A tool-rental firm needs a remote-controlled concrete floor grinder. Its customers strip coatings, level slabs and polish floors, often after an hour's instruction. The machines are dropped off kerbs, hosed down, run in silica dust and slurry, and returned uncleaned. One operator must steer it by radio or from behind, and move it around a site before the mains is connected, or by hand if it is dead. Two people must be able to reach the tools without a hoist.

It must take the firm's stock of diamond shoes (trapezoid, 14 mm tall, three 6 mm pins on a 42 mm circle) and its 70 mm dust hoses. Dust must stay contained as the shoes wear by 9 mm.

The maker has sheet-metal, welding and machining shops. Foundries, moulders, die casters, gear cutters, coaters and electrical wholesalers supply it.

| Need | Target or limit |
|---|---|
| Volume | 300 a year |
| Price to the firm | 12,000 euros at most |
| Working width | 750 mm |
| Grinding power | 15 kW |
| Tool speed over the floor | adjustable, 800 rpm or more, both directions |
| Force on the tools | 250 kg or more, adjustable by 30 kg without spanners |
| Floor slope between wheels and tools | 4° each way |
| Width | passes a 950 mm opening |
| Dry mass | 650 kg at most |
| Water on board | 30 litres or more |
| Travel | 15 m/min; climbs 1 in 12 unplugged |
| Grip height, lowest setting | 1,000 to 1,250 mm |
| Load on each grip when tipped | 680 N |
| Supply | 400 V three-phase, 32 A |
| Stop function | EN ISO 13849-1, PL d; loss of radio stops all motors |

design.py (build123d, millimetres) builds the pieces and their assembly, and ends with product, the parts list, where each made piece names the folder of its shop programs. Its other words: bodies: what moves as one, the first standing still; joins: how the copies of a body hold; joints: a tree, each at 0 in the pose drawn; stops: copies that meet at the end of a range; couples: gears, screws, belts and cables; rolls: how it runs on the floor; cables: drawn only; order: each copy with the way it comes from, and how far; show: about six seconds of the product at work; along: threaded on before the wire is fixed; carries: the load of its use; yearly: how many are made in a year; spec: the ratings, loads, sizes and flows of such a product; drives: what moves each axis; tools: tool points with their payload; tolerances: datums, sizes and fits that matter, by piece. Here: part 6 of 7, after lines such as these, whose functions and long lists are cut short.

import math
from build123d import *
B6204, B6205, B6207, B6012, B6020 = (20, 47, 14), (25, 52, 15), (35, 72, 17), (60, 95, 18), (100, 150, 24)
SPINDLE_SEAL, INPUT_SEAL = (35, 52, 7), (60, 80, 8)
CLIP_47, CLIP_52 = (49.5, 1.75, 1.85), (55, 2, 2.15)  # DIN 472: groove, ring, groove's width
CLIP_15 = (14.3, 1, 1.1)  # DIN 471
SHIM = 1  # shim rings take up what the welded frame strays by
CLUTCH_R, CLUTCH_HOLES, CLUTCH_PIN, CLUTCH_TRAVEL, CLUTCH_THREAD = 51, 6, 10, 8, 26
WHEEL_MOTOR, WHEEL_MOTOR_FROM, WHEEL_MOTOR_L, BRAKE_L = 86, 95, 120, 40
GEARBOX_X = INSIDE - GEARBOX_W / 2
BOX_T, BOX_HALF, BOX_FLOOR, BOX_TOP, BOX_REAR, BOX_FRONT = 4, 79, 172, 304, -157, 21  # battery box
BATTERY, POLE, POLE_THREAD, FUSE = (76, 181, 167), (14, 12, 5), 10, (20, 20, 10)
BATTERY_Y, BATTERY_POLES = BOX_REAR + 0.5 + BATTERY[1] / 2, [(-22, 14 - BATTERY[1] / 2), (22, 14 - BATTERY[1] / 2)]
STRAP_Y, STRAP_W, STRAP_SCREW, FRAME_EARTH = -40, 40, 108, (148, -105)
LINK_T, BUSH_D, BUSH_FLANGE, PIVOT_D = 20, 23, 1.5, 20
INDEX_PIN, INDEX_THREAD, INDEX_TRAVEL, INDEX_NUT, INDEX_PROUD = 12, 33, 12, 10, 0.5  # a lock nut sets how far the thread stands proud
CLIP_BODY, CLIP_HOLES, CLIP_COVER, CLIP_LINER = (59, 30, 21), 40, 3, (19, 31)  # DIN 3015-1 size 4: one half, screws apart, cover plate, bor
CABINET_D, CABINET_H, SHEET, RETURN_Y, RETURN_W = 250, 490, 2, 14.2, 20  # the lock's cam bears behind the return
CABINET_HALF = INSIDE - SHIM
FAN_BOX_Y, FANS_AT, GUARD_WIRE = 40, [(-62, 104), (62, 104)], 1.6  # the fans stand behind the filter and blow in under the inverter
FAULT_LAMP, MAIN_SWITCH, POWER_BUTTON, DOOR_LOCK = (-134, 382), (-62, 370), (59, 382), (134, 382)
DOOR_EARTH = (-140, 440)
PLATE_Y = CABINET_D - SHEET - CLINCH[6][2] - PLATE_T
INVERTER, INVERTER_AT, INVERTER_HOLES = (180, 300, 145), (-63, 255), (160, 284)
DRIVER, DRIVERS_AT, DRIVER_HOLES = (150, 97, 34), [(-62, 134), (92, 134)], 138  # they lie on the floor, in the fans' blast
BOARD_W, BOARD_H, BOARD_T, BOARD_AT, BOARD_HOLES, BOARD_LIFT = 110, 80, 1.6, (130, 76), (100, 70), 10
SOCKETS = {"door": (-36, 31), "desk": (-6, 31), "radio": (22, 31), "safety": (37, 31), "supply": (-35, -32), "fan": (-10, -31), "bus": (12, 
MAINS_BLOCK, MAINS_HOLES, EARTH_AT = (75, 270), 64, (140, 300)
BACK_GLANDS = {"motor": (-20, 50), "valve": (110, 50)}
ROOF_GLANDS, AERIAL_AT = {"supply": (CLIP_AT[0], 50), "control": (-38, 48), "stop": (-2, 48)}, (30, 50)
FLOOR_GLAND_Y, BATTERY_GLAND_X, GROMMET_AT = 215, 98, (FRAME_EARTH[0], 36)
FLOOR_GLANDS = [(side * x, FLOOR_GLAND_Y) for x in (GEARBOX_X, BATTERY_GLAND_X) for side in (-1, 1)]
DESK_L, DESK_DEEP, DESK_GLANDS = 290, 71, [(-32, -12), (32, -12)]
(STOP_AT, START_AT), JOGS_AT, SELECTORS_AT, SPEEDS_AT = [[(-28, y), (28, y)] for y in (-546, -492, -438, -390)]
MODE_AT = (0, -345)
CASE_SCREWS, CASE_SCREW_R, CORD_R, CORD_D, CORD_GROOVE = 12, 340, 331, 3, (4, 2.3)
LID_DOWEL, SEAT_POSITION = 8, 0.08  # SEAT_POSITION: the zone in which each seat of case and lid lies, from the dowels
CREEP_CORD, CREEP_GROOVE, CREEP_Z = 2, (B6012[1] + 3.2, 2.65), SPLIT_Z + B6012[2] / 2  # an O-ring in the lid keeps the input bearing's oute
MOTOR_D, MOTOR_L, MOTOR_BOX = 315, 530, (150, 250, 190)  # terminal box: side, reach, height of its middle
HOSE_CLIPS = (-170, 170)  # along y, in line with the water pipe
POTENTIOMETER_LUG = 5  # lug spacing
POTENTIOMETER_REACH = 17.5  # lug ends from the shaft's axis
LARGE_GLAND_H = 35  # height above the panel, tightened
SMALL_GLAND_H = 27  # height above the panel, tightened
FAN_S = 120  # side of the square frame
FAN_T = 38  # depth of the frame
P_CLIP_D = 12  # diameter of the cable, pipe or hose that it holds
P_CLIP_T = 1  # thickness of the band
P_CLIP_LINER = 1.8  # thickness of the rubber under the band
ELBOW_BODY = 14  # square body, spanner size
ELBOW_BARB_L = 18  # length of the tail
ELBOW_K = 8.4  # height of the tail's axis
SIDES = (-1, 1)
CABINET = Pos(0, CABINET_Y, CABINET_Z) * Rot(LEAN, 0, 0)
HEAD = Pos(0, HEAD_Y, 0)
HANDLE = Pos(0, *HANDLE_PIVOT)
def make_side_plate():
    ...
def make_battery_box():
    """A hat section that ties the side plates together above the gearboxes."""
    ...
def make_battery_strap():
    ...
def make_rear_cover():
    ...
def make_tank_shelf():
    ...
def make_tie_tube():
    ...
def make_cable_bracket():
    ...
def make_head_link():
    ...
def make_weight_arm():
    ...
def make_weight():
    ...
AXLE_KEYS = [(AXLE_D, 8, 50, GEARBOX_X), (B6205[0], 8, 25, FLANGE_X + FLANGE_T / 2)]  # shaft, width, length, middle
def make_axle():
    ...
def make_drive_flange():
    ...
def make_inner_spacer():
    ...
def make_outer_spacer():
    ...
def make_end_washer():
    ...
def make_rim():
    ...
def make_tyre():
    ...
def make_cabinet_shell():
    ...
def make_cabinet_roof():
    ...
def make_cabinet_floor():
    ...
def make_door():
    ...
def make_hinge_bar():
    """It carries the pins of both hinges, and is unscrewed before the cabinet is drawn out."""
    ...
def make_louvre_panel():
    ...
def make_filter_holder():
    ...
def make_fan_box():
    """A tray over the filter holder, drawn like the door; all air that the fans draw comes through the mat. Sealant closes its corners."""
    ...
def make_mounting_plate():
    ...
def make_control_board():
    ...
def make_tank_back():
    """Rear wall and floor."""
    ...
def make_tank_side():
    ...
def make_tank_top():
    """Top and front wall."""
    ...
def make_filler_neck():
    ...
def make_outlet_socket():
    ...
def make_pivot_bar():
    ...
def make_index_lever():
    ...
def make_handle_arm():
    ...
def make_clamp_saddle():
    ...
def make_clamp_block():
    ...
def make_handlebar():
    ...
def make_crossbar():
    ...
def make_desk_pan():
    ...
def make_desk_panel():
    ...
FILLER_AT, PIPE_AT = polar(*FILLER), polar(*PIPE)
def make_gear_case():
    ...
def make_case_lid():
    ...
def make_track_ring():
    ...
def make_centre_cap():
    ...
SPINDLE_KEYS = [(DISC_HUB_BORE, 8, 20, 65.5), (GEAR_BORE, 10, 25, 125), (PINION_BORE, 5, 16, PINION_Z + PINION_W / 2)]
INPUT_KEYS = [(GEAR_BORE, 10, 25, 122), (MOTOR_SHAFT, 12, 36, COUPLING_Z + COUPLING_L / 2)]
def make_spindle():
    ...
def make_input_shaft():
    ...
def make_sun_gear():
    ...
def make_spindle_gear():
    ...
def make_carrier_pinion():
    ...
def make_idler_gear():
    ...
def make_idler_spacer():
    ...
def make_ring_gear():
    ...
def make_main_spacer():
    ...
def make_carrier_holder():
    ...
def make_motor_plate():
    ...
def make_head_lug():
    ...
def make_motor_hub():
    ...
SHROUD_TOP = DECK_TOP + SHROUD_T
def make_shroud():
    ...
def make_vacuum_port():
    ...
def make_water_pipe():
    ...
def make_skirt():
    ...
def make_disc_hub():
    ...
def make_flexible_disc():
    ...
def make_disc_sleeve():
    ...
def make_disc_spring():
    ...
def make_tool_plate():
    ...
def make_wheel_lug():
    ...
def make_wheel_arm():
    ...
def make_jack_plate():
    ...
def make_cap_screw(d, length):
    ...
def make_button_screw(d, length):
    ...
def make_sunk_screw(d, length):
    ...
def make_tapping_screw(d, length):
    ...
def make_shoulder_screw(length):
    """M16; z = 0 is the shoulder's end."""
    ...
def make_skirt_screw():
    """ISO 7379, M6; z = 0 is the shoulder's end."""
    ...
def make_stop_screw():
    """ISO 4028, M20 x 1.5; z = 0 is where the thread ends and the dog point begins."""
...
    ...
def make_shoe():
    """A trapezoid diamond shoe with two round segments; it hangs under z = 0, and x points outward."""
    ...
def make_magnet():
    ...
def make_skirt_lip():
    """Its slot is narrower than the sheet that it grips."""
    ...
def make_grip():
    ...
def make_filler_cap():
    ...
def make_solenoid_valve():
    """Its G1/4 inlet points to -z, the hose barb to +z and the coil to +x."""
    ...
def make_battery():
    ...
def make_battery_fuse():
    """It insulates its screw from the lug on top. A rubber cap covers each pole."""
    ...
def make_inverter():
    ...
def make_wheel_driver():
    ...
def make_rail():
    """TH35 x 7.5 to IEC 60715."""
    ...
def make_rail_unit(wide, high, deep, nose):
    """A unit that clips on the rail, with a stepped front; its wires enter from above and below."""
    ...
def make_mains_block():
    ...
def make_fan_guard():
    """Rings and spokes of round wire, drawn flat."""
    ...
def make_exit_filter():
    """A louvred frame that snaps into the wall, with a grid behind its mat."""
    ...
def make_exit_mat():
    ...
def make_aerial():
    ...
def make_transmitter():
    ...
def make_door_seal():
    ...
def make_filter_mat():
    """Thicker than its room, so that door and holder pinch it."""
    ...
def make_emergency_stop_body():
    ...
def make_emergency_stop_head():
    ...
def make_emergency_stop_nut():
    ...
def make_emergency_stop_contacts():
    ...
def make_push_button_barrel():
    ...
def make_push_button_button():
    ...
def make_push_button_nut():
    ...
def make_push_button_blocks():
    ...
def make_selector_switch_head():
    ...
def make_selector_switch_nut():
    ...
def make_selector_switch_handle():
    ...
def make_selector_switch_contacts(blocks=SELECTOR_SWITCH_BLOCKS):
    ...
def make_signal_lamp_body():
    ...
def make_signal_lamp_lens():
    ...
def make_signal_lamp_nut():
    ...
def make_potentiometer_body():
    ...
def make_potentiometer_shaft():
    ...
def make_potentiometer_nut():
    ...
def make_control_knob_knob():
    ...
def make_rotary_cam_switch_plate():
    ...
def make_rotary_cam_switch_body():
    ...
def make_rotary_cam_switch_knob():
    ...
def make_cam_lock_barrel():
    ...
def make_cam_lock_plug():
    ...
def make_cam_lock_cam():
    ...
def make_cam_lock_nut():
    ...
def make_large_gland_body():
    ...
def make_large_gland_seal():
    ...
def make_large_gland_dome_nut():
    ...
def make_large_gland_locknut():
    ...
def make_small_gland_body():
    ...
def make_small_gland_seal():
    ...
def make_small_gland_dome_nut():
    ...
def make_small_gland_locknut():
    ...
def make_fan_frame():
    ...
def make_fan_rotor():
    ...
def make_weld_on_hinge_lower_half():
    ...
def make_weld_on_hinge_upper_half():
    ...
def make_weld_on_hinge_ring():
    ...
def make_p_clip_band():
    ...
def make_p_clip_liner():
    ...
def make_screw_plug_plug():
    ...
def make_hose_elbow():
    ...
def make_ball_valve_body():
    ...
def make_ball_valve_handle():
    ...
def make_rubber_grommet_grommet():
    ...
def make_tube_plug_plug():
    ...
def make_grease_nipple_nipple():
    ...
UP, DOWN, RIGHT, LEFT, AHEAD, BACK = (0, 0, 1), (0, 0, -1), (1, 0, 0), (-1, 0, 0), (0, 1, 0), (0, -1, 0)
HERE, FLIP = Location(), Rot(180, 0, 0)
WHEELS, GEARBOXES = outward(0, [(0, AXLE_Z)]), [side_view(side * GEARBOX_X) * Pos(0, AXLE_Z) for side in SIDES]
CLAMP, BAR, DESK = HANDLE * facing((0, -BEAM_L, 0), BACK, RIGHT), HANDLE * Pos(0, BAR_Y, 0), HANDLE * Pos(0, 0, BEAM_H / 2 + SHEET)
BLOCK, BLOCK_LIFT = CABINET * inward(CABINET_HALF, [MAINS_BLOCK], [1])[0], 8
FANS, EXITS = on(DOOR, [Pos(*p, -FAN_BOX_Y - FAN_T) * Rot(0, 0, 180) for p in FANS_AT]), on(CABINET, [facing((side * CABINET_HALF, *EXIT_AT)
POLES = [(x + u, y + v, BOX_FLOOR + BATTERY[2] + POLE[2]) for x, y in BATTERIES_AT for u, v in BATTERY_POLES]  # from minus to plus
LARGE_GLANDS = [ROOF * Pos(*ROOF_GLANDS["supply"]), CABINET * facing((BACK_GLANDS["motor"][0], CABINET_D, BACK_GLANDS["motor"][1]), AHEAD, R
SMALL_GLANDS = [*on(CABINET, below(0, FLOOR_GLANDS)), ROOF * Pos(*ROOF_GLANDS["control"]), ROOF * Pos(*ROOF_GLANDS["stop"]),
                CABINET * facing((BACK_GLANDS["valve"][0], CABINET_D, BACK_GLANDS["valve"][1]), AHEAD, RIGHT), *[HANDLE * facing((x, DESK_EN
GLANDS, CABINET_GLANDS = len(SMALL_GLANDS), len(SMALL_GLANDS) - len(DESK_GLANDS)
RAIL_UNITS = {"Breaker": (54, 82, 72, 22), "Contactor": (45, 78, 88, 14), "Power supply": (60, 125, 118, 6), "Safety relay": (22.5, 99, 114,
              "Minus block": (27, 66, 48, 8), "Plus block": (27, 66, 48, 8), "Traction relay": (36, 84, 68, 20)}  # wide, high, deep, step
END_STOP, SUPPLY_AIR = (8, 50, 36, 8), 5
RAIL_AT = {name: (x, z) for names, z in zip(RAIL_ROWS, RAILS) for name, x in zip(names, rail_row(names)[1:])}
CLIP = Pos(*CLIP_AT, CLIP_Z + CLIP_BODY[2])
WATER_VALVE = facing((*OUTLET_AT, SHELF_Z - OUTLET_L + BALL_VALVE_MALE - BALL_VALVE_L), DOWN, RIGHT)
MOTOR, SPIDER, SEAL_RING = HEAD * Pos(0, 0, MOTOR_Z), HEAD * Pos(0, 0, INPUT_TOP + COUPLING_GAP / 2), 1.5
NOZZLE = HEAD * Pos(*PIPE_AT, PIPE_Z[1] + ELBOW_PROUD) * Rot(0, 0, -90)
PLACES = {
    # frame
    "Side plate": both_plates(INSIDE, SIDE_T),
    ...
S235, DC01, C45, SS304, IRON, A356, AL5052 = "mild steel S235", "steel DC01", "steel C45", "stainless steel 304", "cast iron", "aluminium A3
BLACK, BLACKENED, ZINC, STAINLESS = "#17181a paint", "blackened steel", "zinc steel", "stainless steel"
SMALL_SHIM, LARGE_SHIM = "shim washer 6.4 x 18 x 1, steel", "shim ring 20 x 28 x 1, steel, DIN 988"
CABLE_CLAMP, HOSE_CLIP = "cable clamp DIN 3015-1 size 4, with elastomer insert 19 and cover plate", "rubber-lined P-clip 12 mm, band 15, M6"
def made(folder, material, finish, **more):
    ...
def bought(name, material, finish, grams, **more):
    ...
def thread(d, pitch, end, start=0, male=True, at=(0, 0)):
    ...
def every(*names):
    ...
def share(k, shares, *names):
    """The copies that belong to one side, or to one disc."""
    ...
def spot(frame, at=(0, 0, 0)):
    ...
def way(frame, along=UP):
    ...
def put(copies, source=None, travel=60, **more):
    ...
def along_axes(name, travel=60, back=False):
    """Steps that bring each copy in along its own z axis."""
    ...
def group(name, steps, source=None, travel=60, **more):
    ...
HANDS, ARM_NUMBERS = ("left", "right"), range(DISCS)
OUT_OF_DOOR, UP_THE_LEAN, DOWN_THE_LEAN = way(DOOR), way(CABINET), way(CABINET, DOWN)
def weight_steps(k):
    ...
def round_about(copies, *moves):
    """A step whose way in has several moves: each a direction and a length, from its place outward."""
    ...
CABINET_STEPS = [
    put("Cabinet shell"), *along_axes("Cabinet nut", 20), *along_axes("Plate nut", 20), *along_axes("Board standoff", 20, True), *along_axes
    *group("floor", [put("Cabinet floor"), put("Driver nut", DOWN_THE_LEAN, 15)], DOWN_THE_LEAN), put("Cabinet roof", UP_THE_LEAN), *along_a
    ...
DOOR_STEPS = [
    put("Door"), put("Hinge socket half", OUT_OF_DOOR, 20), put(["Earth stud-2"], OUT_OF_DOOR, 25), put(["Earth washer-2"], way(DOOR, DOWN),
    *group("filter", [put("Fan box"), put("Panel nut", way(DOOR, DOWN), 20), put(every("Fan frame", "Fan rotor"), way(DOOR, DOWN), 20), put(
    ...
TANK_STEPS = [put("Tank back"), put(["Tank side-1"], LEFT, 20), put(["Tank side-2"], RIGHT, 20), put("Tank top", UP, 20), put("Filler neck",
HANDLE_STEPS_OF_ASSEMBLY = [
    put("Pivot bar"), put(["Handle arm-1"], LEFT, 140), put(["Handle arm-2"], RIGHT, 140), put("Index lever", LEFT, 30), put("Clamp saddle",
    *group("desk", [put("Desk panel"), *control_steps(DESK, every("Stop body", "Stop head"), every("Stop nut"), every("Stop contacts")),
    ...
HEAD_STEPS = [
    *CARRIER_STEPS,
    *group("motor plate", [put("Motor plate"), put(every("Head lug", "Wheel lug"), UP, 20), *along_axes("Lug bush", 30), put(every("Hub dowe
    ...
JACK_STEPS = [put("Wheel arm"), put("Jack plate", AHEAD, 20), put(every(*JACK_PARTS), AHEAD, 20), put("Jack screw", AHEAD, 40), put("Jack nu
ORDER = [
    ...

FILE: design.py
    put(["Head link-1"], LEFT, 22), put(["Head link-2"], RIGHT, 22), *along_axes("Link washer", 10), *along_axes("Link screw", 40),
    put("Battery", UP, 150), put("Battery strap", UP, 50), put("Strap screw", UP, 20), put("Battery fuse", UP, 20), put(every("Fuse screw", "Pole screw"), UP, 30),
    *group("cabinet", CABINET_STEPS, OUT_OF_DOOR, 300), *along_axes("Cabinet screw", 25), *[put(share(k, 2, "Exit filter", "Exit mat"), way(at), 40) for k, at in enumerate(EXITS)],
    *group("rear cover", [put("Rear cover"), *along_axes("Cover nut", 15), *along_axes("Cover shim", 10)], BACK), *along_axes("Cover screw", 25),
    *group("door", DOOR_STEPS, LEFT, 10, turn={"at": spot(CABINET, (CABINET_HALF - RETURN_W, RETURN_Y + SHEET, 0)), "axis": UP_THE_LEAN, "angle": 6.5}, path=[[-9, 0, 0], [120 * v for v in OUT_OF_DOOR]]),
    *group("hinge bar", [put("Hinge bar"), put("Hinge pin half", RIGHT, 15), put("Hinge ring", UP_THE_LEAN, 30)], path=[[25 * v for v in DOWN_THE_LEAN], [40 * v for v in OUT_OF_DOOR]]),
    *[round_about([copy], (RIGHT, 12), (OUT_OF_DOOR, 30)) for copy in every("Hinge screw")],
    *group("tank", TANK_STEPS, UP, 500), *[round_about(name, (DOWN, 45), (AHEAD, 200)) for name in ("Tank washer", "Tank nut")], put(every("Tap body", "Tap handle"), DOWN, 20), put("Water valve", DOWN, 20), put("Filler cap", UP, 40),
    put(["Cable clip-1"], UP, 20), put("Clip liner", UP, 20), put(["Cable clip-2"], UP, 20), put("Clip cover", UP, 20), put("Clip screw", UP, 60),
    *group("handle", HANDLE_STEPS_OF_ASSEMBLY, UP, 160), *along_axes("Handle pivot", 50), put("Handle stop", RIGHT, 32), put("Handle stop nut", RIGHT, 15),
    *group("handle plunger", [put(every("Handle plunger", "Handle index pin")), put("Handle plunger nut", LEFT, 50)], path=[[34, 0, 0], [0, -140, 0]]),
    *group("head", HEAD_STEPS, AHEAD, 400), put("Head shim", UP, 60), *along_axes("Head pivot", 55), *along_axes("Head stop", 40), *along_axes("Head stop nut", 20),
    *[step for k in range(2) for step in group(f"{HANDS[k]} head lock", [put(share(k, 2, "Lock plunger", "Lock pin")), put(share(k, 2, "Lock plunger nut"), (SIDES[k], 0, 0), 40)],
                                               path=[[-22 * SIDES[k], 0, 0], [0, 120, 0]])],
    *group("transport wheel", JACK_STEPS, AHEAD, 160), put("Wheel pin", RIGHT, 80), put("Pin washer", LEFT, 20), put("Pin clip", BACK, 32), *weight_steps(0), *weight_steps(1), put("Transmitter", UP, 30)]

# ---- cables
# 400 V, three phases and earth, 32 A: supply cable 4 x 6 mm2 > mains block > main switch > breaker C32 > contactor > inverter > motor cable 4 x 6 mm2 with thermistor pair > main motor.
#   Earth runs from the mains block to a stud in the cabinet, and from there to studs in door and frame and to the inverter, whose motor cable takes it to the head.
# 24 V, 50 A on the plus and minus blocks: from the two 12 V batteries (10 mm2, with the 50 A fuse on the plus pole), and 20 A from the power supply, which hangs behind the breaker.
#   The board limits the supply to what the drivers draw and 5 A more, so the batteries charge at 0.25 C at most. They give the peaks, and turn the wheels when it is unplugged.
#   Plus block > traction relay, one pole for each wheel driver (6 mm2, 30 A peak each), and back to the minus block. One cable to each wheel motor: 3 x 4 mm2, five Hall leads, two brake leads.
# 24 V, 2 A on the control board: safety relay with the coils of contactor and traction relay, water valve, two fans, lamps and radio receiver; 5 V, 1 A for its controller and the two knobs.
#   Its lead has a 3 A fuse in line at the power supply's terminal, simplified. The latching power button switches this rail: off, nothing drains the batteries.
#   The control cable brings the desk's selectors and knobs; the door cable, power button and lamp; an RS-485 bus sets both drivers, the inverter and the supply.
# Desk: travel (ahead, back) and steering (left, right) spring back, and the wheels turn only while one is held. Direction (left, 0, right) starts and stops the discs; water is on, off, or on with the discs.
#   One knob sets the travel's speed, one the discs'. The mode selector gives the machine to the desk or to the radio, never to both.
# Stop: the two contacts of the emergency stop feed the two channels of the safety relay through the stop cable, each in series with one stop relay of the receiver; at "desk" the mode selector bridges those.
#   The safety relay drops contactor and traction relay, and opens the inverter's safe torque off and the drivers' enable inputs; the brakes close. The board only reads its state.
#   It picks up again only on the start button, and only if the mirror contacts of contactor and traction relay show both open.
# Air: two fans draw it through the door's louvres and filter and blow it in low, over the drivers. It rises through the inverter's heat sink and leaves by a filter high in each side wall.
#   About 150 m3/h take away 550 W with a rise of 11 K, and keep the cabinet above the pressure outside.
def cable(d, *runs, finish="black rubber"):
    """Each run: a body, the frame of its points, then place and direction in turn."""
    return {"d": d, "finish": finish, "through": [[body, spot(frame, at), way(frame, Vector(along).normalized())] for body, frame, *points in runs for at, along in zip(points[::2], points[1::2])]}


def inside(*points, body="frame"):
    return body, CABINET, *points


def terminal(name, end, aside=0, behind=0):
    """Where a wire enters a unit on a rail, from above (1) or below (-1)."""
    (x, z), (wide, high, deep, step) = RAIL_AT[name], RAIL_UNITS[name]
    return x + aside, PLATE_Y - deep + step + 14 + behind, z + end * high / 2


def socket(name):
    return BOARD_LIFT + BOARD_T + 7 - CABINET_HALF, BOARD_AT[0] + SOCKETS[name][0], BOARD_AT[1] + SOCKETS[name][1]


def driver(k, out):
    """A terminal of a wheel driver, so far from its middle toward the side wall."""
    return DRIVERS_AT[k][0] + SIDES[k] * out, DRIVERS_AT[k][1], SHEET + DRIVER[2]


def fan_lead(k):
    return FANS_AT[k][0], FAN_BOX_Y + FAN_T - 3, FANS_AT[k][1] + FAN_S / 2


def bow(d, start, end, toward, finish="grey plastic"):
    """A half circle between two terminals that face the same way."""
    across = Vector(end) - Vector(start)
    top = Vector(start) + across / 2 + Vector(toward) * across.length / 2
    return cable(d, inside(start, toward, top, across, end, -Vector(toward)), finish=finish)


def desk_loop(k):
    """From a gland in the roof to one in the desk, in a loop 345 long; with the handle right up they are 295 apart."""
    roof, desk = SMALL_GLANDS[len(FLOOR_GLANDS) + k], SMALL_GLANDS[CABINET_GLANDS + k]
    x = (roof.position.X + desk.position.X) / 2
    return (through_gland(roof, SMALL_GLAND_H), ("frame", roof, (0, 0, 135), UP), ("frame", HERE, (x, -342, 1014), BACK), ("handle", HANDLE, (DESK_GLANDS[k][0], -200, 36), DOWN, (DESK_GLANDS[k][0], -248, DESK_GLANDS[k][1]), BACK),
            through_gland(desk, SMALL_GLAND_H, "handle", False))


def block_end(control, x, y):
    """A terminal of a control's contact block, under the desk."""
    return control[0] + x, control[1] + y, -39


def through_gland(frame, high, body="frame", outward=True):
    ends = [(0, 0, -10), (0, 0, high)]
    return body, frame, *[item for at in (ends if outward else ends[::-1]) for item in (at, UP if outward else DOWN)]


INVERTER_FOOT = INVERTER_AT[1] - (INVERTER[1] / 2 - 20)
MAINS_FOOT, MAINS_TOP = [MAINS_BLOCK[1] + side * 22 for side in SIDES]
STUD_X, HOSE_AXIS = CABINET_HALF - 4, P_CLIP_D / 2 + P_CLIP_LINER + P_CLIP_T
MOTOR_ENTRY = (BACK_GLANDS["motor"][0], 40 - MOTOR_BOX[1], MOTOR_BOX[2] - MOTOR_BOX[0] / 2 - 20)
RED, BLUE, GREY, YELLOW, EARTH = "red plastic", "blue plastic", "grey plastic", "yellow plastic", "#9bb52a plastic"
CABLES = [
    cable(20, ("frame", HERE, (-122, -920, 10), (0.1, 1, 0), (-88, -640, 10), (0.15, 1, 0), (3, -475, 175), (0.36, 0.1, 1), (58, -452, 335), (0.28, 0.08, 1), (95, -442, 495), (0.23, 0.04, 1),
               (136, -438, 690), (0.14, 0.02, 1), (145, -436, 850), UP), ("frame", CLIP, (0, -CLIP_BODY[1] / 2, 0), AHEAD, (0, CLIP_BODY[1] - 1, 0), AHEAD), through_gland(LARGE_GLANDS[0], LARGE_GLAND_H, outward=False),
          inside((146, 54, 400), DOWN, (150, 66, MAINS_TOP), DOWN)),
    cable(12, inside((152, 72, MAINS_FOOT), DOWN, (112, 70, 205), LEFT, (-108, 70, 205), LEFT, (-148, 62, 246), UP), inside((-140, 52, 312), (0.2, -0.2, 1), (-91, 40, 358), RIGHT, body="door")),
    cable(12, inside((-33, 43, 384.5), RIGHT, (7, 49, 345), DOWN, (-33, 52, 305), LEFT, (-60, 52, 305), LEFT, (-98, 52, 267), DOWN, body="door"),
          inside((-58, 54, 227), RIGHT, (25, 56, 227), RIGHT, (72, 62, 278), UP, (74, 118, 333), AHEAD, (74, 167, 333), AHEAD, terminal("Breaker", -1, 7), UP)),
    bow(9, terminal("Breaker", 1, -4), terminal("Contactor", 1), UP, "black rubber"),
    cable(12, inside(terminal("Contactor", -1, -13), DOWN, (103, 143, 335), BACK, (103, 103, 295), DOWN, (103, 103, 130), DOWN, (58, 104, 85), LEFT, (-45, 108, 85), LEFT, (-85, 112, INVERTER_FOOT), UP)),
    cable(18, inside((-20, 135, INVERTER_FOOT), DOWN, (-20, 210, BACK_GLANDS["motor"][1]), AHEAD), through_gland(LARGE_GLANDS[1], LARGE_GLAND_H), ("frame", HERE, (-20, 180, 405), DOWN), ("head", MOTOR, (-20, -275, -22), AHEAD, (-20, -210, 45), UP, MOTOR_ENTRY, UP)),
    cable(5, inside(terminal("Breaker", 1, -21), UP, (46, 180, 478), BACK, (46, 155, 453), DOWN, terminal("Power supply", 1, -22), DOWN)),
    cable(5, inside((150, 96, MAINS_TOP), UP, (163, 117, 320), (0.6, 1, 0), (STUD_X, EARTH_AT[0] - 3, EARTH_AT[1] + 5), (0.2, 0.3, -1)), finish=EARTH),
    cable(5, inside((STUD_X, EARTH_AT[0] + 6, EARTH_AT[1]), AHEAD, (172, 172, 272), DOWN, (168, 150, 200), (-0.2, -0.5, -1), (135, 122, 172), LEFT, (62, 122, 172), LEFT, (42, 122, 150), DOWN, (42, 122, 112), DOWN,
                    (24, 122, 94), LEFT, (6, 122, INVERTER_FOOT), UP), finish=EARTH),
    cable(5, inside((STUD_X, EARTH_AT[0], EARTH_AT[1] - 6), DOWN, (174, 130, 220), (0, -0.3, -1), (168, 60, 90), (-0.1, -0.4, -1), (*GROMMET_AT, 8), DOWN, (*GROMMET_AT, -4), DOWN),
          ("frame", HERE, (FRAME_EARTH[0], FRAME_EARTH[1] - 6, BOX_TOP + 3), AHEAD), finish=EARTH),
    cable(4, inside((STUD_X, EARTH_AT[0], EARTH_AT[1] + 6), (-0.4, 0, 1), (152, 122, 345), (-0.3, -0.3, 1), (145, 105, 435), UP, (112, 98, 468), LEFT, (-60, 90, 468), LEFT, (-115, 65, 468), (-1, -1, 0)),
          inside((-132, 24, 464), (-0.4, -1, -0.5), (DOOR_EARTH[0], 5, DOOR_EARTH[1] + 6), (0, -0.5, -1), body="door"), finish=EARTH),
    # 24 V
    cable(7, ("frame", HERE, (POLES[1][0] + 4, POLES[1][1], POLES[1][2] + 3), RIGHT, (POLES[2][0] - 4, POLES[2][1], POLES[2][2] + 3), RIGHT), finish=RED),
    cable(7, ("frame", HERE, (POLES[3][0], POLES[3][1] + 5, POLES[3][2] + FUSE[2] + 3), AHEAD, (BATTERY_GLAND_X, 10, 358), AHEAD), through_gland(SMALL_GLANDS[3], SMALL_GLAND_H, outward=False),
          inside(terminal("Plus block", -1), UP), finish=RED),
    cable(7, ("frame", HERE, (POLES[0][0], POLES[0][1] + 5, POLES[0][2] + 3), AHEAD, (-BATTERY_GLAND_X, 10, 358), AHEAD), through_gland(SMALL_GLANDS[2], SMALL_GLAND_H, outward=False),
          inside((-75, FLOOR_GLAND_Y, 33), RIGHT, (12, FLOOR_GLAND_Y, 33), RIGHT, terminal("Minus block", -1, -8), UP), finish=BLUE),
    *[cable(5.5, inside(terminal("Power supply", -1, aside), DOWN, (RAIL_AT["Power supply"][0] + aside, 180, 172), AHEAD, terminal(block, 1, -6), DOWN), finish=colour)
      for block, aside, colour in (("Minus block", -22, BLUE), ("Plus block", 5, RED))],
    bow(6.5, terminal("Plus block", 1, 2), terminal("Traction relay", 1, 15), UP, RED),
    cable(5.5, inside(terminal("Traction relay", -1, -9), DOWN, (84, 197, 52), (-1, -0.5, 0), (-3, 142, 54), (-1, -0.5, 0), driver(0, -42), DOWN), finish=RED),
    cable(5.5, inside(terminal("Traction relay", -1, 9), DOWN, (108, 191, 52), (-0.8, -1, 0), (74, 149, 54), (-0.8, -1, 0), driver(1, -30), DOWN), finish=RED),
    cable(5.5, inside(terminal("Minus block", -1, 0), DOWN, (42, 198, 61), (-0.7, -1, 0), (-8, 128, 62), (-1, -0.1, 0), driver(0, -30), DOWN), finish=BLUE),
    cable(5.5, inside(terminal("Minus block", -1, 8), DOWN, (60, 195, 61), BACK, (52, 156, 59), BACK, driver(1, -42), DOWN), finish=BLUE),
    *[cable(11, inside(driver(k, 43), UP, ((driver(k, 43)[0] + SIDES[k] * GEARBOX_X) / 2, 174.5, 77), (SIDES[k] * GEARBOX_X - driver(k, 43)[0], 81, 0), (SIDES[k] * GEARBOX_X, FLOOR_GLAND_Y, 36), DOWN),
            through_gland(SMALL_GLANDS[k], SMALL_GLAND_H), ("frame", GEARBOXES[k] * WORM, (WHEEL_MOTOR / 2 + 10, 0, MOTOR_LEAD), LEFT)) for k in range(2)],
    # stop circuit
    cable(9, inside(terminal("Safety relay", 1, 2, -6), UP, (118, 126, 341), BACK, (100, 92, 372), (-0.7, -0.3, 0.7), (20, 70, 425), (-1, -0.4, 0.7)), *desk_loop(1),
          ("handle", DESK, (30, MODE_AT[1] - 20, -56), BACK, (0, SELECTORS_AT[0][1], -60), BACK, (0, JOGS_AT[0][1], -56), BACK, (STOP_AT[0] + 10, STOP_AT[1] + 10, -42), (-1, -1.5, 0.4))),
    cable(4, ("handle", DESK, block_end(STOP_AT, 5, -19), BACK, (0, STOP_AT[1] - 37, -41), RIGHT, block_end(START_AT, -10, -19), AHEAD), finish=YELLOW),
    cable(4, ("handle", DESK, block_end(MODE_AT, 0, -20), BACK, (0, SELECTORS_AT[0][1] + 30, -49), BACK, (0, JOGS_AT[0][1] + 10, -49), BACK, block_end(STOP_AT, 5, 19), (-1, -1, 0.3)), finish=YELLOW),
    bow(3.5, terminal("Safety relay", -1, 0, 24), terminal("Radio receiver", -1, 0, 24), DOWN, YELLOW),
    cable(4, inside(terminal("Safety relay", 1, 6, 10), UP, terminal("Contactor", -1, 14), UP), finish=YELLOW),
    cable(4, inside(terminal("Safety relay", -1, -7, 12), DOWN, terminal("Traction relay", 1, -4, -8), DOWN), finish=YELLOW),
    cable(5, inside(terminal("Safety relay", -1, -7), DOWN, (104, 158, 125), DOWN, (72, 152, 92), LEFT, (35, 146, 92), LEFT, (12, 142, INVERTER_FOOT), UP), finish=YELLOW),
    cable(4, inside(terminal("Safety relay", -1, 7, -8), DOWN, (118, 142, 110), DOWN, driver(1, 22), DOWN), finish=YELLOW),
    # control
    cable(5, inside(socket("supply"), RIGHT, (-120, 96, 46), RIGHT, (45, 96, 48), RIGHT, (86, 110, 100), UP, terminal("Power supply", -1, 18), UP), finish=GREY),
    cable(10, inside(socket("desk"), RIGHT, (-131, 92, 107), BACK, (-133, 60, 140), UP, (-118, 84, 215), (0.4, 0.1, 1), (-52, 84, 370), (0.3, -0.1, 1)), *desk_loop(0),
          ("handle", DESK, (-30, MODE_AT[1], -39), BACK, (0, SELECTORS_AT[0][1] + 20, -39), BACK, (0, JOGS_AT[0][1] + 20, -39), BACK, (JOGS_AT[0][0] + 15, JOGS_AT[0][1] - 10, -39), (-1, -1, 0))),
    *[cable(3, ("handle", DESK, *link), finish=GREY) for link in (
        (block_end(START_AT, -10, 19), AHEAD, block_end(JOGS_AT[1], -10, -20), AHEAD),
        *[((SPEEDS_AT[0][0] + lug, SPEEDS_AT[0][1] - POTENTIOMETER_REACH, -6), DOWN, (lug, SPEEDS_AT[0][1] - POTENTIOMETER_REACH - lug, -26), RIGHT, (SPEEDS_AT[1][0] + lug, SPEEDS_AT[1][1] - POTENTIOMETER_REACH, -6), UP)
          for lug in (-POTENTIOMETER_LUG, 0)],
        *[(block_end(jog, 10, 20), AHEAD, block_end(selector, 10, -20), AHEAD) for jog, selector in zip(JOGS_AT, SELECTORS_AT)],
        *[(block_end(selector, 10, 20), AHEAD, (x + 5, y - POTENTIOMETER_REACH, -6), UP) for selector, (x, y) in zip(SELECTORS_AT, SPEEDS_AT)],
        *[(block_end(selector, -10 * side, 20), AHEAD, block_end(MODE_AT, 10 * side, -20), AHEAD) for side, selector in zip(SIDES, SELECTORS_AT)])],
    cable(5, inside(socket("door"), RIGHT, (-145, 72, 107), BACK, (-150, 42, 138), UP), inside((-152, 38, 300), UP, (FAULT_LAMP[0] - 6, 40, FAULT_LAMP[1] - 8), UP, body="door"), finish=GREY),
    cable(4, inside((FAULT_LAMP[0] + 6, 40, FAULT_LAMP[1] + 8), UP, (-100, 30, 420), RIGHT, (20, 30, 425), RIGHT, (POWER_BUTTON[0] - 10, 44, POWER_BUTTON[1] + 19), DOWN, body="door"), finish=GREY),
    cable(5, inside(socket("radio"), RIGHT, (40, 156, 107), RIGHT, (105, 150, 107), RIGHT, (142, 155, 145), UP, terminal("Radio receiver", -1, 4), UP), finish=GREY),
    cable(5, inside(socket("safety"), RIGHT, (40, 167, 107), RIGHT, (85, 166, 107), RIGHT, (117, 164, 140), UP, terminal("Safety relay", -1), UP), finish=GREY),
    cable(5, inside(socket("bus"), RIGHT, (-130, 122, 56), (1, -0.3, 0.2), (-95, 122, 58), (1, 0.4, 0), driver(0, 12), DOWN), finish=GREY),
    cable(5, inside(driver(0, -5), UP, (-38, 120, 58), (1, -0.4, 0), (15, 114, 58), RIGHT, (66, 122, 58), (1, 0.4, 0), driver(1, -5), DOWN), finish=GREY),
    cable(5, inside(driver(1, 8), UP, (75, 130, 70), LEFT, (25, 130, 72), LEFT, (-2, 130, 100), UP, (-2, 130, INVERTER_FOOT), UP), finish=GREY),
    cable(4, inside((20, 132, INVERTER_FOOT), DOWN, (38, 134, 107), RIGHT, (58, 138, 130), UP, terminal("Power supply", -1, -10), UP), finish=GREY),
    cable(4, inside(socket("fan"), RIGHT, (-146, 100, 48), BACK, (-158, 56, 88), UP, (-162, 50, 220), UP), inside((-125, 46, 262), RIGHT, (-100, 62, 200), (0.6, 0.3, -1), fan_lead(0), (0.3, 0, -1), body="door"), finish=GREY),
    cable(4, inside(fan_lead(0), UP, (-38, 62, 188), RIGHT, (38, 62, 188), RIGHT, fan_lead(1), DOWN, body="door"), finish=GREY),
    cable(7, inside(socket("valve"), RIGHT, (-110, 174, 44), (1, 0.4, -0.1), (-50, 195, 24), RIGHT, (45, 194, 24), RIGHT, (88, 194, 38), (1, 0.1, 0.3), (110, 220, 50), AHEAD), through_gland(SMALL_GLANDS[6], SMALL_GLAND_H),
          ("frame", WATER_VALVE, (45, 14, 8), BACK)),
    cable(3, inside((*AERIAL_AT, CABINET_H - 10), DOWN, (52, 72, 452), (1, 1, 0), (130, 125, 440), (0.5, 0.3, -1), (142, 145, 362), (0, 0.2, -1), terminal("Radio receiver", 1, 2), DOWN)),
    # water hose, in a hanging bight that takes the head's tilt; an ear clip holds it on each barb
    cable(12, ("frame", WATER_VALVE, (0, 0, 52), UP), ("frame", HERE, (58, 122, 330), DOWN),
          ("head", HEAD, (66, -315, 240), (0.3, 1, -0.1), *[item for y in HOSE_CLIPS for end in (-9, 9) for item in ((PIPE_AT[0], y + end, SHROUD_TOP + HOSE_AXIS), AHEAD)]),
          ("head", NOZZLE, (ELBOW_BODY / 2 + ELBOW_BARB_L, 0, ELBOW_K), LEFT), finish="clear"),
]


def placed(piece, places):
    return [place * piece for place in places]


if __name__ == "__main__":
    assembly = Compound(children=[
        *placed(make_side_plate(), PLACES["Side plate"]),  # Side plate
        *placed(make_battery_box(), PLACES["Battery box"]),  # Battery box
        *placed(make_tank_shelf(), PLACES["Tank shelf"]),  # Tank shelf
        *placed(make_tie_tube(), PLACES["Tie tube"]),  # Tie tube
        *placed(make_cable_bracket(), PLACES["Cable bracket"]),  # Cable bracket
        *placed(make_head_link(), PLACES["Head link"]),  # Head link
        *placed(make_pin(12, 30), PLACES["Link dowel"]),  # Link dowel
        *placed(make_washer(13, 24, 2.5), PLACES["Link washer"]),  # Link washer
        *placed(make_cap_screw(12, 35), PLACES["Link screw"]),  # Link screw
        *placed(make_battery(), PLACES["Battery"]),  # Battery
        *placed(make_battery_fuse(), PLACES["Battery fuse"]),  # Battery fuse
        *placed(make_cap_screw(5, 16), PLACES["Fuse screw"]),  # Fuse screw
        *placed(make_cap_screw(5, 8), PLACES["Pole screw"]),  # Pole screw
        *placed(make_battery_strap(), PLACES["Battery strap"]),  # Battery strap
        *placed(make_clinch_nut(6), PLACES["Strap nut"]),  # Strap nut
        *placed(make_cap_screw(6, 10), PLACES["Strap screw"]),  # Strap screw
        *placed(make_rear_cover(), PLACES["Rear cover"]),  # Rear cover
        *placed(make_clinch_nut(6), PLACES["Cover nut"]),  # Cover nut
        *placed(make_washer(6.4, 18, SHIM), PLACES["Cover shim"]),  # Cover shim
        *placed(make_button_screw(6, 20), PLACES["Cover screw"]),  # Cover screw
        *placed(make_clamp_half(), PLACES["Cable clip"]),  # Cable clip
        *placed(make_clamp_liner(), PLACES["Clip liner"]),  # Clip liner
        *placed(clamp_slab(CLIP_COVER), PLACES["Clip cover"]),  # Clip cover
        *placed(make_cap_screw(6, 55), PLACES["Clip screw"]),  # Clip screw
        *placed(make_gearbox_case(-1), PLACES["Left gearbox"]),  # Left gearbox
        *placed(make_gearbox_case(1), PLACES["Right gearbox"]),  # Right gearbox
        *placed(make_worm_wheel(), PLACES["Worm wheel"]),  # Worm wheel
        *placed(make_worm_and_rotor(), PLACES["Worm and rotor"]),  # Worm and rotor
        *placed(make_wheel_motor(), PLACES["Wheel motor"]),  # Wheel motor
        *placed(make_wheel_brake(), PLACES["Wheel brake"]),  # Wheel brake
        *placed(make_cap_screw(8, 25), PLACES["Gearbox screw"]),  # Gearbox screw
        *placed(make_axle(), PLACES["Axle"]),  # Axle
        *placed(make_key(*AXLE_KEYS[0]), PLACES["Axle key"]),  # Axle key
        *placed(make_key(*AXLE_KEYS[1]), PLACES["Flange key"]),  # Flange key
        *placed(make_drive_flange(), PLACES["Drive flange"]),  # Drive flange
        *placed(make_inner_spacer(), PLACES["Inner spacer"]),  # Inner spacer
        *placed(make_outer_spacer(), PLACES["Outer spacer"]),  # Outer spacer
        *placed(make_inner_ring(B6205), PLACES["Wheel bearing inner ring"]),  # Wheel bearing inner ring
        *placed(make_outer_ring(B6205), PLACES["Wheel bearing outer ring"]),  # Wheel bearing outer ring
        *placed(make_circlip(CLIP_52[0], CLIP_52[1], -4.2, 9), PLACES["Wheel circlip"]),  # Wheel circlip
        *placed(make_rim(), PLACES["Rim"]),  # Rim
        *placed(make_tyre(), PLACES["Tyre"]),  # Tyre
        *placed(make_end_washer(), PLACES["Axle washer"]),  # Axle washer
        *placed(make_cap_screw(10, 25), PLACES["Axle screw"]),  # Axle screw
        *placed(make_plunger_body(16, CLUTCH_PIN, CLUTCH_THREAD, 19, 8), PLACES["Clutch plunger"]),  # Clutch plunger
        *placed(make_knob_pin(CLUTCH_PIN, CLUTCH_THREAD + CLUTCH_TRAVEL, 8), PLACES["Clutch pin"]),  # Clutch pin
        *placed(make_weight_arm(), PLACES["Weight arm"]),  # Weight arm
        *placed(make_weight(), PLACES["Weight"]),  # Weight
        *placed(make_cap_screw(12, 40), PLACES["Weight screw"]),  # Weight screw
        *placed(make_bush(LINK_T + BUSH_FLANGE), PLACES["Arm bush"]),  # Arm bush
        *placed(make_shoulder_screw(25), PLACES["Arm pivot"]),  # Arm pivot
        *placed(make_washer(PIVOT_D + 0.1, 28, 3 * SHIM), PLACES["Arm shim"]),  # Arm shim
        *placed(make_stop_screw(), PLACES["Arm stop"]),  # Arm stop
        *placed(make_nut(20, 30, INDEX_NUT), PLACES["Arm stop nut"]),  # Arm stop nut
        *placed(make_plunger_body(20, INDEX_PIN, INDEX_THREAD, 22, 10), PLACES["Weight plunger"]),  # Weight plunger
        *placed(make_ring_pin(INDEX_PIN, INDEX_THREAD + INDEX_TRAVEL, 10), PLACES["Weight index pin"]),  # Weight index pin
        *placed(make_nut(20, 30, INDEX_NUT), PLACES["Weight plunger nut"]),  # Weight plunger nut
        *placed(make_cabinet_shell(), PLACES["Cabinet shell"]),  # Cabinet shell
        *placed(make_cabinet_roof(), PLACES["Cabinet roof"]),  # Cabinet roof
        *placed(make_cabinet_floor(), PLACES["Cabinet floor"]),  # Cabinet floor
        *placed(make_clinch_nut(6), PLACES["Cabinet nut"]),  # Cabinet nut
        *placed(make_washer(6.4, 18, SHIM), PLACES["Cabinet shim"]),  # Cabinet shim
        *placed(make_button_screw(6, 20), PLACES["Cabinet screw"]),  # Cabinet screw
        *placed(make_clinch_nut(6), PLACES["Plate nut"]),  # Plate nut
        *placed(make_mounting_plate(), PLACES["Mounting plate"]),  # Mounting plate
        *placed(make_cap_screw(6, 10), PLACES["Plate screw"]),  # Plate screw
        *placed(make_inverter(), PLACES["Inverter"]),  # Inverter
        *placed(make_clinch_nut(5), PLACES["Inverter nut"]),  # Inverter nut
        *placed(make_cap_screw(5, 8), PLACES["Inverter screw"]),  # Inverter screw
        *placed(make_wheel_driver(), PLACES["Wheel driver"]),  # Wheel driver
        *placed(make_clinch_nut(4), PLACES["Driver nut"]),  # Driver nut
        *placed(make_cap_screw(4, 8), PLACES["Driver screw"]),  # Driver screw
        *placed(make_rail(), PLACES["Rail"]),  # Rail
        *placed(make_clinch_nut(4), PLACES["Rail nut"]),  # Rail nut
        *placed(make_button_screw(4, 6), PLACES["Rail screw"]),  # Rail screw
        *placed(make_rail_unit(*END_STOP), PLACES["End stop"]),  # End stop
        *placed(make_rail_unit(*RAIL_UNITS["Breaker"]), PLACES["Breaker"]),  # Breaker
        *placed(make_rail_unit(*RAIL_UNITS["Contactor"]), PLACES["Contactor"]),  # Contactor
        *placed(make_rail_unit(*RAIL_UNITS["Power supply"]), PLACES["Power supply"]),  # Power supply
        *placed(make_rail_unit(*RAIL_UNITS["Safety relay"]), PLACES["Safety relay"]),  # Safety relay
        *placed(make_rail_unit(*RAIL_UNITS["Minus block"]), PLACES["Minus block"]),  # Minus block
        *placed(make_rail_unit(*RAIL_UNITS["Plus block"]), PLACES["Plus block"]),  # Plus block
        *placed(make_rail_unit(*RAIL_UNITS["Traction relay"]), PLACES["Traction relay"]),  # Traction relay
        *placed(make_rail_unit(*RAIL_UNITS["Radio receiver"]), PLACES["Radio receiver"]),  # Radio receiver
        *placed(make_standoff(3, BOARD_LIFT), PLACES["Board standoff"]),  # Board standoff
        *placed(make_control_board(), PLACES["Control board"]),  # Control board
        *placed(make_cap_screw(3, 6), PLACES["Board screw"]),  # Board screw
        *placed(make_standoff(4, BLOCK_LIFT), PLACES["Block standoff"]),  # Block standoff
        *placed(make_mains_block(), PLACES["Mains block"]),  # Mains block
        *placed(make_cap_screw(4, 10), PLACES["Block screw"]),  # Block screw
        *placed(make_stud(6, 16), PLACES["Earth stud"]),  # Earth stud
        *placed(make_washer(6.4, 12, 1.6), PLACES["Earth washer"]),  # Earth washer
        *placed(make_nut(6, 10, 5.2), PLACES["Earth nut"]),  # Earth nut
        *placed(make_exit_filter(), PLACES["Exit filter"]),  # Exit filter
        *placed(make_exit_mat(), PLACES["Exit mat"]),  # Exit mat
        *placed(make_large_gland_body(), PLACES["Large gland"]),  # Large gland
        *placed(make_large_gland_seal(), PLACES["Large gland seal"]),  # Large gland seal
        *placed(make_large_gland_dome_nut(), PLACES["Large gland dome"]),  # Large gland dome
        *placed(make_large_gland_locknut(), PLACES["Large gland nut"]),  # Large gland nut
        *placed(make_small_gland_body(), PLACES["Small gland"]),  # Small gland
        *placed(make_small_gland_seal(), PLACES["Small gland seal"]),  # Small gland seal
        *placed(make_small_gland_dome_nut(), PLACES["Small gland dome"]),  # Small gland dome
        *placed(make_small_gland_locknut(), PLACES["Small gland nut"]),  # Small gland nut
        *placed(make_rubber_grommet_grommet(), PLACES["Grommet"]),  # Grommet
        *placed(make_aerial(), PLACES["Aerial"]),  # Aerial
        *placed(make_nut(12, 18, 6), PLACES["Aerial nut"]),  # Aerial nut
        *placed(make_door(), PLACES["Door"]),  # Door
        *placed(make_door_seal(), PLACES["Door seal"]),  # Door seal
        *placed(make_hinge_bar(), PLACES["Hinge bar"]),  # Hinge bar
        *placed(make_button_screw(5, 10), PLACES["Hinge screw"]),  # Hinge screw
        *placed(make_weld_on_hinge_lower_half(), PLACES["Hinge pin half"]),  # Hinge pin half
        *placed(make_weld_on_hinge_ring(), PLACES["Hinge ring"]),  # Hinge ring
        *placed(make_weld_on_hinge_upper_half(), PLACES["Hinge socket half"]),  # Hinge socket half
        *placed(make_louvre_panel(), PLACES["Louvre panel"]),  # Louvre panel
        *placed(make_filter_mat(), PLACES["Filter mat"]),  # Filter mat
        *placed(make_filter_holder(), PLACES["Filter holder"]),  # Filter holder
        *placed(make_fan_box(), PLACES["Fan box"]),  # Fan box
        *placed(make_clinch_nut(5), PLACES["Panel nut"]),  # Panel nut
        *placed(make_button_screw(5, 10), PLACES["Panel screw"]),  # Panel screw
        *placed(make_fan_frame(), PLACES["Fan frame"]),  # Fan frame
        *placed(make_fan_rotor(), PLACES["Fan rotor"]),  # Fan rotor
        *placed(make_tapping_screw(5.5, 9.5), PLACES["Fan screw"]),  # Fan screw
        *placed(make_fan_guard(), PLACES["Outlet guard"]),  # Outlet guard
        *placed(make_tapping_screw(5.5, 9.5), PLACES["Guard screw"]),  # Guard screw
        *placed(make_signal_lamp_body(), PLACES["Lamp body"]),  # Lamp body
        *placed(make_signal_lamp_lens(), PLACES["Lamp lens"]),  # Lamp lens
        *placed(make_signal_lamp_nut(), PLACES["Lamp nut"]),  # Lamp nut
        *placed(make_rotary_cam_switch_plate(), PLACES["Switch plate"]),  # Switch plate
        *placed(make_rotary_cam_switch_body(), PLACES["Switch body"]),  # Switch body
        *placed(make_rotary_cam_switch_knob(), PLACES["Switch knob"]),  # Switch knob
        *placed(make_button_screw(4, 12), PLACES["Switch screw"]),  # Switch screw
        *placed(make_push_button_barrel(), PLACES["Power button barrel"]),  # Power button barrel
        *placed(make_push_button_button(), PLACES["Power button"]),  # Power button
        *placed(make_push_button_nut(), PLACES["Power button nut"]),  # Power button nut
        *placed(make_push_button_blocks(), PLACES["Power button contacts"]),  # Power button contacts
        *placed(make_cam_lock_barrel(), PLACES["Lock barrel"]),  # Lock barrel
        *placed(make_cam_lock_plug(), PLACES["Lock plug"]),  # Lock plug
        *placed(make_cam_lock_cam(), PLACES["Lock cam"]),  # Lock cam
        *placed(make_cam_lock_nut(), PLACES["Lock nut"]),  # Lock nut
        *placed(make_tank_back(), PLACES["Tank back"]),  # Tank back
        *placed(make_tank_side(), PLACES["Tank side"]),  # Tank side
        *placed(make_tank_top(), PLACES["Tank top"]),  # Tank top
        *placed(make_filler_neck(), PLACES["Filler neck"]),  # Filler neck
        *placed(make_outlet_socket(), PLACES["Outlet socket"]),  # Outlet socket
        *placed(make_stud(8, 20, 9), PLACES["Tank stud"]),  # Tank stud
        *placed(make_washer(8.4, 16, 1.6), PLACES["Tank washer"]),  # Tank washer
        *placed(make_nut(8, 13, 6.8, 2.4), PLACES["Tank nut"]),  # Tank nut
        *placed(make_filler_cap(), PLACES["Filler cap"]),  # Filler cap
        *placed(make_ball_valve_body(), PLACES["Tap body"]),  # Tap body
        *placed(make_ball_valve_handle(), PLACES["Tap handle"]),  # Tap handle
        *placed(make_solenoid_valve(), PLACES["Water valve"]),  # Water valve
        *placed(make_hose_elbow(), PLACES["Nozzle"]),  # Nozzle
        *placed(make_water_pipe(), PLACES["Water pipe"]),  # Water pipe
        *placed(make_p_clip_band(), PLACES["Hose clip"]),  # Hose clip
        *placed(make_p_clip_liner(), PLACES["Hose clip liner"]),  # Hose clip liner
        *placed(make_cap_screw(6, 16), PLACES["Hose clip screw"]),  # Hose clip screw
        *placed(make_transmitter(), PLACES["Transmitter"]),  # Transmitter
        *placed(make_pivot_bar(), PLACES["Pivot bar"]),  # Pivot bar
        *placed(make_index_lever(), PLACES["Index lever"]),  # Index lever
        *placed(make_handle_arm(), PLACES["Handle arm"]),  # Handle arm
        *placed(make_clamp_saddle(), PLACES["Clamp saddle"]),  # Clamp saddle
        *placed(make_desk_pan(), PLACES["Desk pan"]),  # Desk pan
        *placed(make_tube_plug_plug(), PLACES["Arm plug"]),  # Arm plug
        *placed(make_bush(11.5), PLACES["Handle bush"]),  # Handle bush
        *placed(make_shoulder_screw(16), PLACES["Handle pivot"]),  # Handle pivot
        *placed(make_stop_screw(), PLACES["Handle stop"]),  # Handle stop
        *placed(make_nut(20, 30, INDEX_NUT), PLACES["Handle stop nut"]),  # Handle stop nut
        *placed(make_plunger_body(20, INDEX_PIN, INDEX_THREAD, 22, 10), PLACES["Handle plunger"]),  # Handle plunger
        *placed(make_ring_pin(INDEX_PIN, INDEX_THREAD + INDEX_TRAVEL, 10), PLACES["Handle index pin"]),  # Handle index pin
        *placed(make_nut(20, 30, INDEX_NUT), PLACES["Handle plunger nut"]),  # Handle plunger nut
        *placed(make_clamp_block(), PLACES["Clamp block"]),  # Clamp block
        *placed(make_cap_screw(8, 50), PLACES["Clamp screw"]),  # Clamp screw
        *placed(make_handlebar(), PLACES["Handlebar"]),  # Handlebar

        *placed(make_crossbar(), PLACES["Crossbar"]),  # Crossbar
        *placed(make_grip(), PLACES["Grip"]),  # Grip
        *placed(make_desk_panel(), PLACES["Desk panel"]),  # Desk panel
        *placed(make_rivet_nut(), PLACES["Desk nut"]),  # Desk nut
        *placed(make_button_screw(5, 16), PLACES["Desk screw"]),  # Desk screw
        *placed(make_emergency_stop_body(), PLACES["Stop body"]),  # Stop body
        *placed(make_emergency_stop_head(), PLACES["Stop head"]),  # Stop head
        *placed(make_emergency_stop_nut(), PLACES["Stop nut"]),  # Stop nut
        *placed(make_emergency_stop_contacts(), PLACES["Stop contacts"]),  # Stop contacts
        *placed(make_push_button_barrel(), PLACES["Start button barrel"]),  # Start button barrel
        *placed(make_push_button_button(), PLACES["Start button"]),  # Start button
        *placed(make_push_button_nut(), PLACES["Start button nut"]),  # Start button nut
        *placed(make_push_button_blocks(), PLACES["Start button contacts"]),  # Start button contacts
        *placed(make_selector_switch_head(), PLACES["Selector head"]),  # Selector head
        *placed(make_selector_switch_handle(), PLACES["Selector handle"]),  # Selector handle
        *placed(make_selector_switch_nut(), PLACES["Selector nut"]),  # Selector nut
        *placed(make_selector_switch_contacts(), PLACES["Selector contacts"]),  # Selector contacts
        *placed(make_selector_switch_head(), PLACES["Jog head"]),  # Jog head
        *placed(make_selector_switch_handle(), PLACES["Jog handle"]),  # Jog handle
        *placed(make_selector_switch_nut(), PLACES["Jog nut"]),  # Jog nut
        *placed(make_selector_switch_contacts(), PLACES["Jog contacts"]),  # Jog contacts
        *placed(make_selector_switch_head(), PLACES["Mode head"]),  # Mode head
        *placed(make_selector_switch_handle(), PLACES["Mode handle"]),  # Mode handle
        *placed(make_selector_switch_nut(), PLACES["Mode nut"]),  # Mode nut
        *placed(make_selector_switch_contacts(3), PLACES["Mode contacts"]),  # Mode contacts
        *placed(make_potentiometer_body(), PLACES["Potentiometer"]),  # Potentiometer
        *placed(make_potentiometer_shaft(), PLACES["Potentiometer shaft"]),  # Potentiometer shaft
        *placed(make_potentiometer_nut(), PLACES["Potentiometer nut"]),  # Potentiometer nut
        *placed(make_control_knob_knob(), PLACES["Speed knob"]),  # Speed knob
        *placed(make_motor_plate(), PLACES["Motor plate"]),  # Motor plate
        *placed(make_head_lug(), PLACES["Head lug"]),  # Head lug
        *placed(make_bush(LINK_T + BUSH_FLANGE), PLACES["Lug bush"]),  # Lug bush
        *placed(make_shoulder_screw(25), PLACES["Head pivot"]),  # Head pivot
        *placed(make_washer(PIVOT_D + 0.1, 28, SHIM), PLACES["Head shim"]),  # Head shim
        *placed(make_stop_screw(), PLACES["Head stop"]),  # Head stop
        *placed(make_nut(20, 30, INDEX_NUT), PLACES["Head stop nut"]),  # Head stop nut
        *placed(make_plunger_body(20, INDEX_PIN, INDEX_THREAD, 22, 10), PLACES["Lock plunger"]),  # Lock plunger
        *placed(make_knob_pin(INDEX_PIN, INDEX_THREAD + INDEX_TRAVEL, 10), PLACES["Lock pin"]),  # Lock pin
        *placed(make_nut(20, 30, INDEX_NUT), PLACES["Lock plunger nut"]),  # Lock plunger nut
        *placed(make_motor_hub(), PLACES["Motor hub"]),  # Motor hub
        *placed(make_cap_screw(12, 35), PLACES["Hub screw"]),  # Hub screw
        *placed(make_pin(10, 30), PLACES["Hub dowel"]),  # Hub dowel
        *placed(make_inner_ring(B6020), PLACES["Main bearing inner ring"]),  # Main bearing inner ring
        *placed(make_outer_ring(B6020), PLACES["Main bearing outer ring"]),  # Main bearing outer ring
        *placed(make_main_spacer(), PLACES["Main spacer"]),  # Main spacer
        *placed(make_ring_gear(), PLACES["Ring gear"]),  # Ring gear
        *placed(make_sunk_screw(8, 35), PLACES["Ring screw"]),  # Ring screw
        *placed(make_pin(8, 30), PLACES["Ring dowel"]),  # Ring dowel
        *placed(make_v_ring(), PLACES["Ring seal"]),  # Ring seal
        *placed(make_grease_nipple_nipple(), PLACES["Grease nipple"]),  # Grease nipple
        *placed(make_shroud(), PLACES["Shroud"]),  # Shroud
        *placed(make_button_screw(8, 16), PLACES["Shroud screw"]),  # Shroud screw
        *placed(make_access_plug(), PLACES["Access plug"]),  # Access plug
        *placed(make_vacuum_port(), PLACES["Vacuum port"]),  # Vacuum port
        *placed(make_skirt(), PLACES["Skirt"]),  # Skirt
        *placed(make_skirt_lip(), PLACES["Skirt lip"]),  # Skirt lip
        *placed(make_skirt_screw(), PLACES["Skirt screw"]),  # Skirt screw
        *placed(make_nut(6, 10, 5.2, 1.8), PLACES["Skirt nut"]),  # Skirt nut
        *placed(make_main_motor(), PLACES["Main motor"]),  # Main motor
        *placed(make_motor_cowl(), PLACES["Motor cowl"]),  # Motor cowl
        *placed(make_motor_shaft(), PLACES["Motor shaft"]),  # Motor shaft
        *placed(make_hex_bolt(16, 35, 24, 10), PLACES["Motor screw"]),  # Motor screw
        *placed(make_coupling_hub(), PLACES["Coupling hub"]),  # Coupling hub
        *placed(make_coupling_spider(), PLACES["Coupling spider"]),  # Coupling spider
        *placed(make_key(*INPUT_KEYS[1]), PLACES["Coupling key"]),  # Coupling key
        *placed(make_wheel_lug(), PLACES["Wheel lug"]),  # Wheel lug
        *placed(make_wheel_arm(), PLACES["Wheel arm"]),  # Wheel arm
        *placed(make_clevis_pin(), PLACES["Wheel pin"]),  # Wheel pin
        *placed(make_washer(12.2, 18, 1), PLACES["Pin washer"]),  # Pin washer
        *placed(make_r_clip(), PLACES["Pin clip"]),  # Pin clip
        *placed(make_jack_plate(), PLACES["Jack plate"]),  # Jack plate
        *placed(make_hex_bolt(10, 30, 16, 6.4), PLACES["Jack screw"]),  # Jack screw
        *placed(make_nut(10, 16, 8.4, 3), PLACES["Jack nut"]),  # Jack nut
        *placed(make_jack_tube(), PLACES["Jack tube"]),  # Jack tube
        *placed(make_jack_crank(), PLACES["Jack crank"]),  # Jack crank
        *placed(make_jack_leg(), PLACES["Jack leg"]),  # Jack leg
        *placed(make_castor_fork(), PLACES["Castor fork"]),  # Castor fork
        *placed(make_castor_wheel(), PLACES["Castor wheel"]),  # Castor wheel
        *placed(make_gear_case(), PLACES["Gear case"]),  # Gear case
        *placed(make_case_lid(), PLACES["Case lid"]),  # Case lid
        *placed(make_track_ring(), PLACES["Track ring"]),  # Track ring
        *placed(make_cord_ring(2 * CORD_R - CORD_D, CORD_D), PLACES["Lid seal"]),  # Lid seal
        *placed(make_cap_screw(8, 25), PLACES["Lid screw"]),  # Lid screw
        *placed(make_pin(LID_DOWEL, 24), PLACES["Lid dowel"]),  # Lid dowel
        *placed(make_centre_cap(), PLACES["Centre cap"]),  # Centre cap
        *placed(make_cord_ring(56, 2), PLACES["Cap seal"]),  # Cap seal
        *placed(make_cap_screw(6, 20), PLACES["Cap screw"]),  # Cap screw
        *placed(make_washer(16.2, 20, SEAL_RING), PLACES["Plug seal"]),  # Plug seal
        *placed(make_screw_plug_plug(), PLACES["Oil plug"]),  # Oil plug
        *placed(make_filler_plug(), PLACES["Filler plug"]),  # Filler plug
        *placed(make_carrier_holder(), PLACES["Carrier holder"]),  # Carrier holder
        *placed(make_cap_screw(8, 30), PLACES["Holder screw"]),  # Holder screw
        *placed(make_lock_nut(), PLACES["Holder nut"]),  # Holder nut
        *placed(make_input_shaft(), PLACES["Input shaft"]),  # Input shaft
        *placed(make_key(*INPUT_KEYS[0]), PLACES["Sun key"]),  # Sun key
        *placed(make_sun_gear(), PLACES["Sun gear"]),  # Sun gear
        *placed(make_inner_ring(B6207), PLACES["Pilot bearing inner ring"]),  # Pilot bearing inner ring
        *placed(make_outer_ring(B6207), PLACES["Pilot bearing outer ring"]),  # Pilot bearing outer ring
        *placed(make_inner_ring(B6012), PLACES["Input bearing inner ring"]),  # Input bearing inner ring
        *placed(make_outer_ring(B6012), PLACES["Input bearing outer ring"]),  # Input bearing outer ring
        *placed(make_cord_ring(B6012[1], CREEP_CORD), PLACES["Anti-creep O-ring"]),  # Anti-creep O-ring
        *placed(make_shaft_seal(INPUT_SEAL), PLACES["Input seal"]),  # Input seal
        *placed(make_pin(20, 70), PLACES["Idler axle"]),  # Idler axle
        *placed(make_idler_spacer(), PLACES["Idler spacer"]),  # Idler spacer
        *placed(make_idler_gear(), PLACES["Idler gear"]),  # Idler gear
        *placed(make_inner_ring(B6204), PLACES["Idler bearing inner ring"]),  # Idler bearing inner ring
        *placed(make_outer_ring(B6204), PLACES["Idler bearing outer ring"]),  # Idler bearing outer ring
        *placed(make_circlip(CLIP_47[0], CLIP_47[1], -3.9, 8), PLACES["Idler circlip"]),  # Idler circlip
        *placed(make_spindle(), PLACES["Spindle"]),  # Spindle
        *placed(make_key(*SPINDLE_KEYS[0]), PLACES["Hub key"]),  # Hub key
        *placed(make_key(*SPINDLE_KEYS[1]), PLACES["Gear key"]),  # Gear key
        *placed(make_key(*SPINDLE_KEYS[2]), PLACES["Pinion key"]),  # Pinion key
        *placed(make_spindle_gear(), PLACES["Spindle gear"]),  # Spindle gear
        *placed(make_inner_ring(B6207), PLACES["Spindle bearing inner ring"]),  # Spindle bearing inner ring
        *placed(make_outer_ring(B6207), PLACES["Spindle bearing outer ring"]),  # Spindle bearing outer ring
        *placed(make_shaft_seal(SPINDLE_SEAL), PLACES["Spindle seal"]),  # Spindle seal
        *placed(make_carrier_pinion(), PLACES["Carrier pinion"]),  # Carrier pinion
        *placed(make_circlip(CLIP_15[0], CLIP_15[1], 2.2, 2), PLACES["Pinion circlip"]),  # Pinion circlip
        *placed(make_disc_hub(), PLACES["Disc hub"]),  # Disc hub
        *placed(make_end_washer(), PLACES["Spindle washer"]),  # Spindle washer
        *placed(make_cap_screw(10, 25), PLACES["Spindle screw"]),  # Spindle screw
        *placed(make_disc_spring(), PLACES["Disc spring"]),  # Disc spring
        *placed(make_flexible_disc(), PLACES["Flexible disc"]),  # Flexible disc
        *placed(make_disc_sleeve(), PLACES["Disc sleeve"]),  # Disc sleeve
        *placed(make_tool_plate(), PLACES["Tool plate"]),  # Tool plate
        *placed(make_hex_bolt(10, 30, 15, 9.2, 22.3), PLACES["Hub bolt"]),  # Hub bolt
        *placed(make_hex_bolt(10, 30, 15, 9.2, 22.3), PLACES["Disc bolt"]),  # Disc bolt
        *placed(make_magnet(), PLACES["Shoe magnet"]),  # Shoe magnet
        *placed(make_sunk_screw(4, 12), PLACES["Magnet screw"]),  # Magnet screw
        *placed(make_shoe(), PLACES["Diamond shoe"]),  # Diamond shoe
    ])

product = {
    "name": "Remote-controlled concrete floor grinder",
    "yearly": 300,
    "pieces": {
        # frame
        "Side plate": made("side_plate", S235, BLACK),
        "Battery box": made("battery_box", S235, BLACK),
        "Tank shelf": made("tank_shelf", S235, BLACK),
        "Tie tube": made("tie_tube", S235, BLACK),
        "Cable bracket": made("cable_bracket", S235, BLACK),
        "Head link": made("head_link", S235, BLACK),
        "Link dowel": {"bought": "ISO2338 12x30"},
        "Link washer": {"bought": "ISO7089 M12", "finish": BLACKENED},
        "Link screw": {"bought": "ISO4762 M12x35", "finish": BLACKENED},
        "Battery": bought("sealed lead-acid battery 12 V 20 Ah", "lead in ABS", "black plastic", 5900, threads=[thread(5, 0.8, BATTERY[2] + POLE[2] - POLE_THREAD, BATTERY[2] + POLE[2], False, p) for p in BATTERY_POLES]),
        "Battery fuse": bought("bolt-on battery terminal fuse 50 A, 58 V", "ceramic and copper", "white plastic", 18),
        "Fuse screw": {"bought": "ISO4762 M5x16"},
        "Pole screw": {"bought": "ISO4762 M5x8"},
        "Battery strap": made("battery_strap", S235, BLACK),
        "Strap nut": {"bought": "CLINCH M6"},
        "Strap screw": {"bought": "ISO4762 M6x10"},
        "Rear cover": made("rear_cover", S235, BLACK),
        "Cover nut": {"bought": "CLINCH M6"},
        "Cover shim": bought(SMALL_SHIM, "steel", "steel", 1.7),
        "Cover screw": {"bought": "ISO7380 M6x20"},
        "Cable clip": bought(CABLE_CLAMP, "PA6", "black plastic", 22),
